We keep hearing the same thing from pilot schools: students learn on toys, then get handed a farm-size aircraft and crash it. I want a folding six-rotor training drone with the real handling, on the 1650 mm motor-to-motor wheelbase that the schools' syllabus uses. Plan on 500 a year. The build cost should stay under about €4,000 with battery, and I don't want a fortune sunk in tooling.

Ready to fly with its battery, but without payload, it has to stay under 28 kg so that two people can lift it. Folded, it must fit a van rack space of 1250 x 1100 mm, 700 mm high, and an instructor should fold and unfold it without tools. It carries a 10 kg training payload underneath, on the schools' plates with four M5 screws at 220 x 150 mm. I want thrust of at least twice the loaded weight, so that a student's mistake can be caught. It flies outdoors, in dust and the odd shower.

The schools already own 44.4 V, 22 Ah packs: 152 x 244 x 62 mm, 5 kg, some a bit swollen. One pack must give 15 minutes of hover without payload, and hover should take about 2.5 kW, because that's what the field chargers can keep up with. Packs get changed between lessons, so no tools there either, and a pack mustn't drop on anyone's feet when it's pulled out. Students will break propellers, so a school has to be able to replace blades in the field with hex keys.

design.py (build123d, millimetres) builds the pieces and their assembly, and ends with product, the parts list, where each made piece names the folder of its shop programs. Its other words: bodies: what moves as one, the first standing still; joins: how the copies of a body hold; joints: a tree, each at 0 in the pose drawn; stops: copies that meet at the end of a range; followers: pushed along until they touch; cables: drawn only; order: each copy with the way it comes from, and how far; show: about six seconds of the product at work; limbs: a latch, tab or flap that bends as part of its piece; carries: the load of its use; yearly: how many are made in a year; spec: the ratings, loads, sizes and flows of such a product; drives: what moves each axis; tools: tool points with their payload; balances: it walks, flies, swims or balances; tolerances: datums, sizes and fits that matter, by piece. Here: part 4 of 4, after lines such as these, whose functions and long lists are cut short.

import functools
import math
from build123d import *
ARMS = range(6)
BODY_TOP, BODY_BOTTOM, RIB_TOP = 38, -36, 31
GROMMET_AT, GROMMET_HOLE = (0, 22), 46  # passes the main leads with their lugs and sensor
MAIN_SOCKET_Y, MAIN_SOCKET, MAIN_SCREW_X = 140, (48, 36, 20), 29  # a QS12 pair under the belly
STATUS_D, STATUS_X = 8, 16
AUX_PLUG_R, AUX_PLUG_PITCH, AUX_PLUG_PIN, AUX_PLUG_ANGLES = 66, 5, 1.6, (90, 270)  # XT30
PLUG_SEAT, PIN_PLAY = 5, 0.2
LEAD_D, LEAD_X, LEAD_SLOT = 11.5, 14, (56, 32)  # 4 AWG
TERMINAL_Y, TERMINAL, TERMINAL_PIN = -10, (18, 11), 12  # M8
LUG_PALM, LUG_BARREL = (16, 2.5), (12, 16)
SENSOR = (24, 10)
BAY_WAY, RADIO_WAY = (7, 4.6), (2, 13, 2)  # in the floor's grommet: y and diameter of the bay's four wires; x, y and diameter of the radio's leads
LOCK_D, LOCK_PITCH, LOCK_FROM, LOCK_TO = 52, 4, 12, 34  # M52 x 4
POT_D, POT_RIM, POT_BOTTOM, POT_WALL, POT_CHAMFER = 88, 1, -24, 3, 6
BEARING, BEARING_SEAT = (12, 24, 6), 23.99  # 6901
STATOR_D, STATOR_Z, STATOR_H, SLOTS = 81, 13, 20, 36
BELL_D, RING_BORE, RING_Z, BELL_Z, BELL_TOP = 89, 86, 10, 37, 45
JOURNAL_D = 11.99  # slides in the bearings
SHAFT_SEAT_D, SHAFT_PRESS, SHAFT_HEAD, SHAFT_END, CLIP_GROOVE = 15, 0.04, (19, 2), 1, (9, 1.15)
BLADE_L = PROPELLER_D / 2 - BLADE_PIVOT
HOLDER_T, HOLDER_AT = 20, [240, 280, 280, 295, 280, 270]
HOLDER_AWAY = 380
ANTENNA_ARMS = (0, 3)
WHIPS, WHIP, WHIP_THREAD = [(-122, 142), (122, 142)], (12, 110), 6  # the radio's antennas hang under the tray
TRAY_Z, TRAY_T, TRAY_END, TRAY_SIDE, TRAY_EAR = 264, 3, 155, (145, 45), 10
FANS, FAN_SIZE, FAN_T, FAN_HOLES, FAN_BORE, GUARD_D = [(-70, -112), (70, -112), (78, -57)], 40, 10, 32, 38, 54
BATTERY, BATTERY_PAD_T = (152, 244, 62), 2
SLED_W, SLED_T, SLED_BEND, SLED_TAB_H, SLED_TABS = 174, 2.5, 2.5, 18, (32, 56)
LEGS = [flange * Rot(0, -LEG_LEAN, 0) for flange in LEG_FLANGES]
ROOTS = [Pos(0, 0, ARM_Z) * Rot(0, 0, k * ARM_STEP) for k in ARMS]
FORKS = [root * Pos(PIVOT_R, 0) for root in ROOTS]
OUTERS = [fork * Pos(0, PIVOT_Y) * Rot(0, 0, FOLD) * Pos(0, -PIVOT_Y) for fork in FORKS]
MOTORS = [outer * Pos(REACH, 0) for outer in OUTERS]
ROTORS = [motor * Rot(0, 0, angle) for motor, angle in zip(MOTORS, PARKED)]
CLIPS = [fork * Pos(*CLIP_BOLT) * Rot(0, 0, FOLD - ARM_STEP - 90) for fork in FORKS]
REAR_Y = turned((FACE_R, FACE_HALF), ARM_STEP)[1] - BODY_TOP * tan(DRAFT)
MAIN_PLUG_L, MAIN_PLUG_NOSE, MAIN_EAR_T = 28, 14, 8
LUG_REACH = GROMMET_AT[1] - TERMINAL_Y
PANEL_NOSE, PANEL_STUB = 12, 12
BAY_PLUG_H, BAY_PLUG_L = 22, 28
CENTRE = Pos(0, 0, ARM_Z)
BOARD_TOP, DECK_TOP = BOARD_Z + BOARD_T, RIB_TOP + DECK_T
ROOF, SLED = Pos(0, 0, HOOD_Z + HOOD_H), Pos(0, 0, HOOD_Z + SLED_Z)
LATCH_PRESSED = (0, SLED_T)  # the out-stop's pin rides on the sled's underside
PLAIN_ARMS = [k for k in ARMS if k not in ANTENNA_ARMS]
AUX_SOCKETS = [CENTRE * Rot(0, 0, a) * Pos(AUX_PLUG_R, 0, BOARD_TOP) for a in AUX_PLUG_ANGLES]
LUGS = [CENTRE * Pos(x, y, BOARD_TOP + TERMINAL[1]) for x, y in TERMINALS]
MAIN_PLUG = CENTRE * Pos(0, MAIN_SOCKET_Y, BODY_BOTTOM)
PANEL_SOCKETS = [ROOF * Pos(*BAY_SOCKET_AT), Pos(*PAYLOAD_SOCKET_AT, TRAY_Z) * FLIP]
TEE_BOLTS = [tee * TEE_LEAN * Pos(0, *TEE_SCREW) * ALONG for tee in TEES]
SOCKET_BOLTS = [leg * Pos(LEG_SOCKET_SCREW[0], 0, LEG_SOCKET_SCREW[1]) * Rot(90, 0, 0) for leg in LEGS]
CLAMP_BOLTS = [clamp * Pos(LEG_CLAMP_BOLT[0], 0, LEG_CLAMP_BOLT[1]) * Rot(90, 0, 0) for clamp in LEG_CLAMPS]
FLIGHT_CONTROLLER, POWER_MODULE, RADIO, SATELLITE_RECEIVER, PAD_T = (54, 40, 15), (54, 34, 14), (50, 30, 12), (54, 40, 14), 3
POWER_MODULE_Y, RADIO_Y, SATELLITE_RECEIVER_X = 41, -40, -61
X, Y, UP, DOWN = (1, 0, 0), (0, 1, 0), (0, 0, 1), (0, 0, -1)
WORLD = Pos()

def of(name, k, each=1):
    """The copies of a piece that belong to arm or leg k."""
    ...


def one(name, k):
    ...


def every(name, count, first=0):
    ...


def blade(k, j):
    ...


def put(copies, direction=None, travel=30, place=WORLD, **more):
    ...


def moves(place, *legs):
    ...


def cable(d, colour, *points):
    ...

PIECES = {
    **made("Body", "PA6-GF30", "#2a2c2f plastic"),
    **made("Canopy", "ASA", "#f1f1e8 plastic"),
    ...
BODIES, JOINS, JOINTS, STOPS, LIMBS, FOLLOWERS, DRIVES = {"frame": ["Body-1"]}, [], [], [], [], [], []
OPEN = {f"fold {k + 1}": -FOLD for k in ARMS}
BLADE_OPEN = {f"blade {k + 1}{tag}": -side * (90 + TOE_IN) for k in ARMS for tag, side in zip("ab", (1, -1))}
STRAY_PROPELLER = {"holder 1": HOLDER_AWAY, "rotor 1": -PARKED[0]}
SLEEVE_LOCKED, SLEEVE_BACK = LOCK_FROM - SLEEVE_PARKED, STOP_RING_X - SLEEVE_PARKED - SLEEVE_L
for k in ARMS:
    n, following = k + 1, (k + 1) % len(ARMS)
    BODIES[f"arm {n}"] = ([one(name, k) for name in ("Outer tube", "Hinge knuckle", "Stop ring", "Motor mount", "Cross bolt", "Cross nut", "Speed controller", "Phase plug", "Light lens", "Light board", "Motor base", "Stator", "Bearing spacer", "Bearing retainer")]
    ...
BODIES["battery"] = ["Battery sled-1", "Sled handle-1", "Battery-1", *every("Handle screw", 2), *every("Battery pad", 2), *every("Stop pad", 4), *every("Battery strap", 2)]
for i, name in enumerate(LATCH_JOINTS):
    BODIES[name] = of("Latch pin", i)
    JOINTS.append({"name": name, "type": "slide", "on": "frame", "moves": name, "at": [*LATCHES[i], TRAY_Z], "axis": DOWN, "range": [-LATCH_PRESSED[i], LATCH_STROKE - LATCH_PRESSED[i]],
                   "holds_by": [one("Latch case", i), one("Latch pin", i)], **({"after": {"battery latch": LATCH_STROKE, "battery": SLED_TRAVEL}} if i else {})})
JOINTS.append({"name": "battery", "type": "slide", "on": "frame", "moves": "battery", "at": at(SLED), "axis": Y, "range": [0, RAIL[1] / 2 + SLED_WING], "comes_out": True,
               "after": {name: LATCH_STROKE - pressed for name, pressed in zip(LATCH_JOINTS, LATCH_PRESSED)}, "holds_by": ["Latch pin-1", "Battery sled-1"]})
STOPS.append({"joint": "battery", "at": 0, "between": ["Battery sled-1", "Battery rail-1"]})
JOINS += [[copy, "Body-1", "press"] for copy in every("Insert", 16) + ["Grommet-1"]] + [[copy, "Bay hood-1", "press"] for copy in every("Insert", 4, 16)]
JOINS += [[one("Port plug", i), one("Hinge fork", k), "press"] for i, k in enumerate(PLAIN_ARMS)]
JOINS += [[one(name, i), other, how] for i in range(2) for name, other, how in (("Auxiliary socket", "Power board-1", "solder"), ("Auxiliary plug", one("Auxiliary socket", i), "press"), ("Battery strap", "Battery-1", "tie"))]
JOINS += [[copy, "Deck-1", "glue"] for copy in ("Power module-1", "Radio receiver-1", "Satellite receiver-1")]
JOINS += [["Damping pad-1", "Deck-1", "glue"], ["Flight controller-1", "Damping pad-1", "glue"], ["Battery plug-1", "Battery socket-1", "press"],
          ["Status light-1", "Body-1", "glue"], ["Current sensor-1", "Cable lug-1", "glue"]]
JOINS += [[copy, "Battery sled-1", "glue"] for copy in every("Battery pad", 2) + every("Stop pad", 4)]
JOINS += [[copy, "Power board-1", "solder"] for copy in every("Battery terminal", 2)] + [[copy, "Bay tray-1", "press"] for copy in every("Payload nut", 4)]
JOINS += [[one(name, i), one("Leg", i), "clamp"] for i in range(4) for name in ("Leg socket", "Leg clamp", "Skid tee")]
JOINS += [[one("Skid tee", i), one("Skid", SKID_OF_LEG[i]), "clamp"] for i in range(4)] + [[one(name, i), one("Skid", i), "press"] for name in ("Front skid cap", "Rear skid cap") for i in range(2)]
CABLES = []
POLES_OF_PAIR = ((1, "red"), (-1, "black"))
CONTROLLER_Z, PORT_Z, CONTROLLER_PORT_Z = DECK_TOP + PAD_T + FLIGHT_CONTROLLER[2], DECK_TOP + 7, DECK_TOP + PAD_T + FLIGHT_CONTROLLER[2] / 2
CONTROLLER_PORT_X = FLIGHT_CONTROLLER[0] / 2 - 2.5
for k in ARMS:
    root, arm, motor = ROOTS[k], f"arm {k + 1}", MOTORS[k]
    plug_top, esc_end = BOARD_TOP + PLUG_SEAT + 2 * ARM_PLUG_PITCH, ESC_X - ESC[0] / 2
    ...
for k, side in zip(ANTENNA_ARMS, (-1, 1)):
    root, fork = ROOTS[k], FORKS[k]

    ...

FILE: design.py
for (x, y), side in zip(WHIPS, (-1, 1)):
    lane, way_y = side * RADIO_WAY[0], GROMMET_AT[1] + RADIO_WAY[1]
    CABLES.append(cable(RADIO_WAY[2], "black", ("frame", CENTRE, (side * 8, RADIO_Y - RADIO[1] / 2, PORT_Z), (0, -1, 0)), ("frame", CENTRE, (side * 8, -68, DECK_TOP - 2), DOWN), ("frame", CENTRE, (side * 6, -40, 24), Y),
                        ("frame", CENTRE, (lane, way_y, 0), DOWN), ("frame", CENTRE, (lane, way_y, BODY_BOTTOM - 6), DOWN), ("frame", ROOF, (side * 4, way_y + 8, 40), (0, 0.3, -1)), ("frame", ROOF, (side * 60, 105, 8), (side, 0.7, 0)),
                        ("frame", ROOF, (x - side * 6, y - 4, -8), (side * 0.4, 0.3, -1)), ("frame", WORLD, (x, y, TRAY_Z + 9), DOWN)))
CABLES.append(cable(2.5, "grey", ("frame", LUGS[0], (SENSOR[0] / 2 - 3, LUG_REACH, 0), UP), ("frame", CENTRE, (42, 28, 14), (1, 0.3, 0.6)), ("frame", CENTRE, (62, 28, DECK_TOP), UP),
                    ("frame", CENTRE, (48, 9, CONTROLLER_PORT_Z), (-1, -0.7, 0)), ("frame", CENTRE, (CONTROLLER_PORT_X, 3.75, CONTROLLER_PORT_Z), (-1, 0, 0))))
# Data leads from the radio receiver, the power module and the satellite receiver to the flight controller's sockets
for side, y, length, port, bow in ((1, RADIO_Y - 3.75, RADIO[0], -3.75, 47), (-1, POWER_MODULE_Y - 3.75, POWER_MODULE[0], 11.25, 37)):
    CABLES.append(cable(2.5, "grey", ("frame", CENTRE, (side * (length / 2 - 2.5), y, PORT_Z - 0.5), (side, 0, 0)), ("frame", CENTRE, (side * bow, (y + port) / 2, PORT_Z + 1), (0, -port, 0)),
                        ("frame", CENTRE, (side * CONTROLLER_PORT_X, port, CONTROLLER_PORT_Z), (-side, 0, 0))))
CABLES.append(cable(2.5, "grey", ("frame", CENTRE, (SATELLITE_RECEIVER_X + 7.5, 2.5 - SATELLITE_RECEIVER[0] / 2, PORT_Z), (0, -1, 0)), ("frame", CENTRE, (-45, -37, PORT_Z + 1), X), ("frame", CENTRE, (-36, -24, PORT_Z + 2), Y),
                    ("frame", CENTRE, (-CONTROLLER_PORT_X, -11.25, CONTROLLER_PORT_Z), X)))
for side, colour in POLES_OF_PAIR:
    x, axis_z, lead_z = side * LEAD_X, -MAIN_SOCKET[2] / 2, SLED_T + BATTERY_PAD_T + BATTERY[2] / 2
    mouth, loop = MAIN_SOCKET[1] / 2 + MAIN_PLUG_L, (MAIN_PLUG.position.Z + axis_z - SLED.position.Z - lead_z) / 2
    CABLES.append(cable(LEAD_D, colour, ("frame", MAIN_PLUG, (x, -MAIN_SOCKET[1] / 2, axis_z), (0, -1, 0)), ("frame", CENTRE, (x, GROMMET_AT[1] + 38, BODY_BOTTOM - 38), (0, -1, 0)),
                        ("frame", CENTRE, (x, GROMMET_AT[1], BODY_BOTTOM - 2), UP), ("frame", CENTRE, (x, GROMMET_AT[1], BOARD_TOP + TERMINAL[1] - LUG_BARREL[1]), UP)))
    CABLES.append(cable(LEAD_D, colour, ("battery", SLED, (x, BATTERY[1] / 2, lead_z), Y), ("battery", SLED, (x, MAIN_SOCKET_Y + mouth, lead_z), Y), ("frame", MAIN_PLUG, (x, mouth + loop, axis_z - loop), UP),
                        ("frame", MAIN_PLUG, (x, mouth, axis_z), (0, -1, 0))))
    aux_top = (0, side * AUX_PLUG_PITCH / 2, PLUG_SEAT + 2 * AUX_PLUG_PITCH)
    CABLES.append(cable(2, colour, ("frame", AUX_SOCKETS[0], aux_top, UP), ("frame", CENTRE, (-side * 2.5, 69, DECK_TOP), UP), ("frame", CENTRE, (-side * 2.5, POWER_MODULE_Y + POWER_MODULE[1] / 2, DECK_TOP + 9), (0, -1, 0))))

    # The payload's pair and the fans' pair share the bay's plug
    def from_bay(lane):
        y = GROMMET_AT[1] + BAY_WAY[0] + lane
        return [("frame", PANEL_SOCKETS[0], (-BAY_PLUG_L, lane, BAY_PLUG_H + side), (-1, 0, 0)), ("frame", ROOF, (28, y + 12, BAY_PLUG_H + 4 + side), (-1, -0.7, 0.2)), ("frame", CENTRE, (side, y, BODY_BOTTOM - 30), UP),
                ("frame", CENTRE, (side, y, BOARD_TOP + 14), UP)]

    CABLES.append(cable(1.8, colour, *from_bay(-1), ("frame", CENTRE, (side, -10, 12), (0, -1, 0)), ("frame", CENTRE, (side * 2, -52, 8), (0, -1, -0.2)), ("frame", AUX_SOCKETS[1], aux_top, DOWN)))
    CABLES.append(cable(1.8, colour, *from_bay(1), ("frame", CENTRE, (side - 11, 67, DECK_TOP - 2), (0, 0.3, 1)), ("frame", CENTRE, (side - 11, POWER_MODULE_Y + POWER_MODULE[1] / 2, DECK_TOP + 9), (0, -1, 0))))
    CABLES.append(cable(1.8, colour, ("frame", PANEL_SOCKETS[0], (2.5, side * 1.5, -PANEL_STUB), DOWN), ("frame", PANEL_SOCKETS[1], (0, -side * 1.5, -PANEL_STUB), UP)))
    for i, (x, y) in enumerate(FANS):
        hand, lane, z = math.copysign(1, x), 1.5 * (i - 1), -9 - 0.7 * side
        CABLES.append(cable(1.2, colour, ("frame", ROOF, (x - hand * FAN_SIZE / 2, y + 10, z), (-hand, 0.4, 0)), ("frame", ROOF, (hand * 30 + lane, -20, z), Y), ("frame", PANEL_SOCKETS[0], (-22, lane - 4, z), (1, 0.3, 0)),
                            ("frame", PANEL_SOCKETS[0], (-8, lane, z - 10), X), ("frame", PANEL_SOCKETS[0], (0.7 * side - 2, lane, -PANEL_STUB), UP)))
    for y, length, port in ((POWER_MODULE_Y - 3.75, POWER_MODULE[0], 11.25), (RADIO_Y + 3.75, RADIO[0], -11.25)):
        CABLES.append(cable(1.8, colour, ("frame", CENTRE, (length / 2 - 2.5, y, PORT_Z - 1 + side), X), ("frame", CENTRE, (40, (y + port) / 2, PORT_Z + 1 + side), (0, -port, 0)),
                            ("frame", CENTRE, (CONTROLLER_PORT_X, port, CONTROLLER_PORT_Z + side), (-1, 0, 0))))
    CABLES.append(cable(1.8, colour, ("frame", CENTRE, (SATELLITE_RECEIVER_X + SATELLITE_RECEIVER[1] / 2, side + 3.75, PORT_Z + 2), X), ("frame", CENTRE, (-CONTROLLER_PORT_X, side + 3.75, CONTROLLER_PORT_Z), X)))
    x = STATUS_X + side
    CABLES.append(cable(1.4, colour, ("frame", CENTRE, (x - 6, 16, CONTROLLER_Z), UP), ("frame", CENTRE, (x - 4, 40, CONTROLLER_Z + 4), Y), ("frame", CENTRE, (x, 100, RIB_TOP + 11), Y), ("frame", CENTRE, (x, 130, RIB_TOP + 4), (0, 1, -0.2)),
                        ("frame", CENTRE, (x, 143, 12), (0, 0.2, -1)), ("frame", CENTRE, (x, REAR_Y - 9, 0), Y)))

ORDER = [put("Body-1"), put(every("Insert", 16), UP, 80), put("Status light-1", Y)]
for i, leg in enumerate(LEGS):
    ORDER += [put(one("Leg socket", i), DOWN), put(of("Leg bolt", i, 4), DOWN, 20), put(of("Leg washer", i, 4), UP, 80), put(of("Leg nut", i, 4), UP, 80),
              put(one("Leg", i), DOWN, 60, leg), put(one("Leg clamp", i), DOWN, 330, leg), put(one("Skid tee", i), DOWN, 60, leg)]
ORDER += [put(every("Skid", 2), Y, 520), put(every("Rear skid cap", 2), Y, 80), put(every("Front skid cap", 2), (0, -1, 0), 80)]
for i, place in enumerate(SOCKET_BOLTS + TEE_BOLTS):
    over, under = of("Pinch washer", i, 2)
    ORDER += [put(over, UP, 15, place), put(one("Pinch bolt", i), UP, 25, place), put(under, DOWN, 15, place), put(one("Pinch nut", i), DOWN, 15, place)]
ORDER += [{"group": "power board", "steps": [put("Power board-1"), put(every("Arm socket", 6) + every("Auxiliary socket", 2) + every("Battery terminal", 2), UP)]}, put("@power board", UP, 80), put(every("Plate screw", 4, 6), UP, 80)]
# The battery's socket comes with its leads and lugs, which pass up through floor and board; the slit grommet then closes round them
ORDER += [put("Battery socket-1", DOWN), put(every("Socket washer", 2), UP, 80), put(every("Socket screw", 2), UP, 80), {"group": "plus lug", "steps": [put("Cable lug-1"), put("Current sensor-1", DOWN)]},
          put("@plus lug", UP, 80), put("Cable lug-2", UP, 80), put(every("Terminal washer", 2), UP, 80), put(every("Terminal spring washer", 2), UP, 80), put(every("Terminal screw", 2), UP, 80), put("Grommet-1", DOWN)]
for k in ARMS:
    fork, top = FORKS[k], (of("Post screw", ANTENNA_ARMS.index(k), 2) if k in ANTENNA_ARMS else every("Fork screw", 2, 24 + 2 * PLAIN_ARMS.index(k)))
    steps = [put(one("Hinge fork", k)), put(of("Hinge bush", k, 2)[0], UP), put(of("Hinge bush", k, 2)[1], DOWN), put(one("Inner arm", k), (-1, 0, 0), 70, fork),
             put(of("Fork screw", k, 4)[:2], Y, 20, fork), put(of("Fork screw", k, 4)[2:], (0, -1, 0), 20, fork),
             put(one("Antenna post", ANTENNA_ARMS.index(k)) if k in ANTENNA_ARMS else one("Port plug", PLAIN_ARMS.index(k)), UP), put(top, UP, 20),
             put(one("Parking clip", k), X, 40, CLIPS[k]), put(one("Clip bolt", k), UP, 80), put(one("Clip nut", k), DOWN)]
    ORDER += [put(one("Root collar", k), X, 30, fork), {"group": f"inner arm {k + 1}", "steps": steps}, put(f"@inner arm {k + 1}", X, 120, fork)]
# Each bell is balanced with its magnets, by drilling into its vanes, before it goes into its motor
for k in ARMS:
    n, outer = k + 1, OUTERS[k]
    rings = [list(pair) for pair in zip(of("Bearing outer ring", k, 2), of("Bearing inner ring", k, 2))]
    ORDER += [{"group": f"bell {n}", "steps": [put(one("Motor bell", k)), put(one("Motor shaft", k), UP, 60), put(one("Rotor ring", k), DOWN, 50), put(one("Rotor magnets", k), DOWN, 50), put(one("Preload spring", k), DOWN, 50)]},
              {"group": f"motor {n}", "steps": [put(one("Motor base", k)), put(of("Motor grommet", k, 3), DOWN), put(rings[0], DOWN, 50), put(one("Bearing spacer", k), DOWN, 50), put(one("Inner spacer", k), DOWN, 50), put(rings[1], DOWN), put(one("Stator", k), UP, 40), put(f"@bell {n}", UP, 50),
                                                put(one("Shaft clip", k), path=moves(ROTORS[k], (16, 0, 0), (0, 0, -20))), put(one("Bearing retainer", k), DOWN), put(of("Retainer screw", k, 3), DOWN)]},
              {"group": f"drive {n}", "steps": [put(one("Motor mount", k)), put(one("Light lens", k), UP, 40), put(one("Light board", k), UP, 40), put(one("Speed controller", k), UP, 40),
                                                put(one("Phase plug", k), path=moves(MOTORS[k], (-8, 0, 0), (0, 0, 30))), put(f"@motor {n}", UP, 40), put(of("Motor screw", k, 4), DOWN, 40)]},
              {"group": f"outer arm {n}", "steps": [put(one("Hinge knuckle", k)), put(one("Outer tube", k), X, 80, outer), put(of("Knuckle rivet", k, 2), (0, -1, 0), 20, outer), put(one("Lock sleeve", k), X, 200, outer),
                                                    put(one("Stop ring", k), X, 100, outer), put(f"@drive {n}", X, 80, outer), put(one("Cross bolt", k), UP, 60), put(one("Cross nut", k), DOWN), put(of("Clamp screw", k, 2), UP)]},
              put(f"@outer arm {n}", path=moves(outer, (0, -45, 0), (0, 0, 120))), put(one("Hinge pin", k), UP, 80), put(one("Hinge washer", k), DOWN), put(one("Hinge nut", k), DOWN)]
# Each antenna's leads are fed down its post and along the arm; the antenna follows them straight down
for i, k in enumerate(ANTENNA_ARMS):
    ORDER += [put(one("Satellite antenna", i), UP), put(one("Antenna screw", i), (-1, 0, 0), 15, FORKS[k])]
# The root bolts go in once the arms' leads have been fed through to the well
ORDER += [put(every("Root washer", 12), UP), put(every("Root bolt", 12), UP, 80), put(every("Root washer", 12, 12), DOWN), put(every("Root nut", 12), DOWN)]
ORDER += [put(one("Arm grommet", k), path=moves(ROOTS[k], (-8, 0, 0), (0, 0, 80))) for k in ARMS]
ORDER += [put(every("Arm plug", 6) + every("Auxiliary plug", 2), UP, 80), put("Deck-1", UP), put(every("Plate screw", 6), UP), put("Damping pad-1", UP), put("Flight controller-1", UP),
          put(["Power module-1", "Radio receiver-1", "Satellite receiver-1"], UP), put("Canopy gasket-1", UP), put("Canopy-1", UP, 60), put(every("Sealing washer", 6), UP), put(every("Canopy screw", 6), UP),
          {"group": "hood", "steps": [put("Bay hood-1"), put(every("Insert", 4, 16), UP), put("Slotted plate-1", UP), put(every("Plate screw", 4, 10), UP), put(every("Fan guard", 3), UP), put(every("Fan", 3), DOWN, 100),
                                      put(every("Fan screw", 6), UP), put("Panel socket-1", UP), put("Panel nut-1", DOWN, 100)]},
          {"group": "bay", "steps": [put("Bay tray-1"), put(every("Payload nut", 4), UP), put(every("Battery rail", 2), UP), put(every("Rail screw", 6), DOWN), put(every("Rail washer", 6), UP), put(every("Rail nut", 6), UP),
                                     put(["Latch case-1", "Latch pin-1"], DOWN), put(["Latch case-2", "Latch pin-2"], DOWN), put(every("Latch screw", 4), UP),
                                     put("Panel socket-2", DOWN), put("Panel nut-2", UP), put("Socket cap-1", DOWN), put(every("Radio antenna", 2), DOWN), put(every("Antenna nut", 2), UP), put("@hood", UP), put(every("Hood screw", 4), UP), put(every("Hood nut", 4), DOWN)]},
          put("@bay", path=[[0, 0, -110], [0, 400, 0]]), put(every("Tray bolt", 4), DOWN)]
for i, place in enumerate(CLAMP_BOLTS):
    ORDER += [put(one("Leg clamp bolt", i), UP, 30, place), put(one("Leg clamp nut", i), DOWN, 12, place)]
ORDER += [put("Bay plug-1", UP, 15),
          {"group": "battery", "steps": [put("Battery sled-1"), put("Sled handle-1", UP), put("Handle screw-1", X), put("Handle screw-2", (-1, 0, 0)), put(every("Battery pad", 2), UP),
                                         put(every("Stop pad", 2), (0, -1, 0), 10), put(every("Stop pad", 2, 2), Y, 10), put("Battery-1", UP), put(every("Battery strap", 2), in_place="threaded")]},
          put("@battery", Y, 290, aside={copy: [0, 0, pressed - SLED_T - 0.1] for copy, pressed in zip(every("Latch pin", 2), LATCH_PRESSED)}), put("Battery plug-1", Y, 30)]
ORDER += [step for k in ARMS for step in ({"group": f"hub {k + 1}", "steps": [put(one("Propeller hub", k)), put(of("Blade bush", k, 2), DOWN)]}, put(f"@hub {k + 1}", UP))]
# The blades are weighed and go on in pairs whose moments match within a quarter of one per cent
ORDER += [put(every("Hub screw", 24), UP), put(every("Blade washer", 24)[0::2], UP), put([blade(k, j) for k in ARMS for j in range(2)], UP),
          put(every("Blade washer", 24)[1::2], UP), put(every("Blade shim", 12), UP), put(every("Blade spring", 24)[0::2], UP), put(every("Blade spring", 24)[1::2], UP),
          put(every("Hub plate", 6), UP), put(every("Blade screw", 12) + every("Hub plate screw", 12), UP)]
ORDER += [put(one("Blade holder", k), path=moves(ROTORS[k], (HOLDER_AT[k] - BLADE_L - HOLDER_T / 2 - 1, 0, 0), (0, 0, 140))) for k in ARMS]

product = {
    "name": "Folding training hexacopter drone",
    "yearly": 500,
    "pieces": PIECES,
    "bodies": BODIES,
    "joins": JOINS,
    "joints": JOINTS,
    "stops": STOPS,
    "limbs": LIMBS,
    "followers": FOLLOWERS,
    "drives": DRIVES,
    "tools": [{"on": "Bay tray-1", "at": [0, 0, TRAY_Z], "payload_kg": 10}],
    "carries": [{"on": ["Bay tray-1"], "newtons": 100}],
    "balances": True,
    "tolerances": {"Motor base": {"datums": [[POT_D / 2 - 2, 0, POT_RIM], [BEARING_SEAT / 2, 0, STATOR_Z]], "features": [{"at": [BEARING_SEAT / 2, 0, STATOR_Z], "size": "JS7", "ra": 0.8}]},
                   "Motor bell": {"features": [{"at": [SHAFT_SEAT_D / 2, 0, BELL_TOP - 3], "size": "JS7"}]},
                   "Motor shaft": {"features": [{"at": [JOURNAL_D / 2, 0, STATOR_Z], "size": [-0.008, 0], "ra": 0.4}, {"at": [(SHAFT_SEAT_D + SHAFT_PRESS) / 2, 0, BELL_TOP - 3], "size": "js6"}]}},
    "cables": CABLES,
    "order": ORDER,
    "show": [*({"move": {name: value}, "seconds": 0.25} for name, value in STRAY_PROPELLER.items()),
             {"move": {f"holder {k + 1}": HOLDER_AWAY for k in ARMS[1:]}, "seconds": 0.5},
             {"move": OPEN, "seconds": 1.4},
             {"move": {**{f"lock {k + 1}.slide": SLEEVE_LOCKED + LOCK_TO - LOCK_FROM for k in ARMS}, **BLADE_OPEN}, "seconds": 0.9},
             {"move": {name: value for k in ARMS for name, value in ((f"lock {k + 1}.slide", SLEEVE_LOCKED), (f"lock {k + 1}.turn", -360 * (LOCK_TO - LOCK_FROM) / LOCK_PITCH))}, "seconds": 0.8},
             {"light": True, "seconds": 0.2},
             {"move": {f"rotor {k + 1}": -1800 if k % 2 else 1800 for k in ARMS}, "seconds": 2.2, "steady": True}],
    "spec": {"size": [None, None, 599], "grams": 25000, "volts": 44.4, "watts": 2500, "run_hours": 0.25, "use": "outdoor"},
}
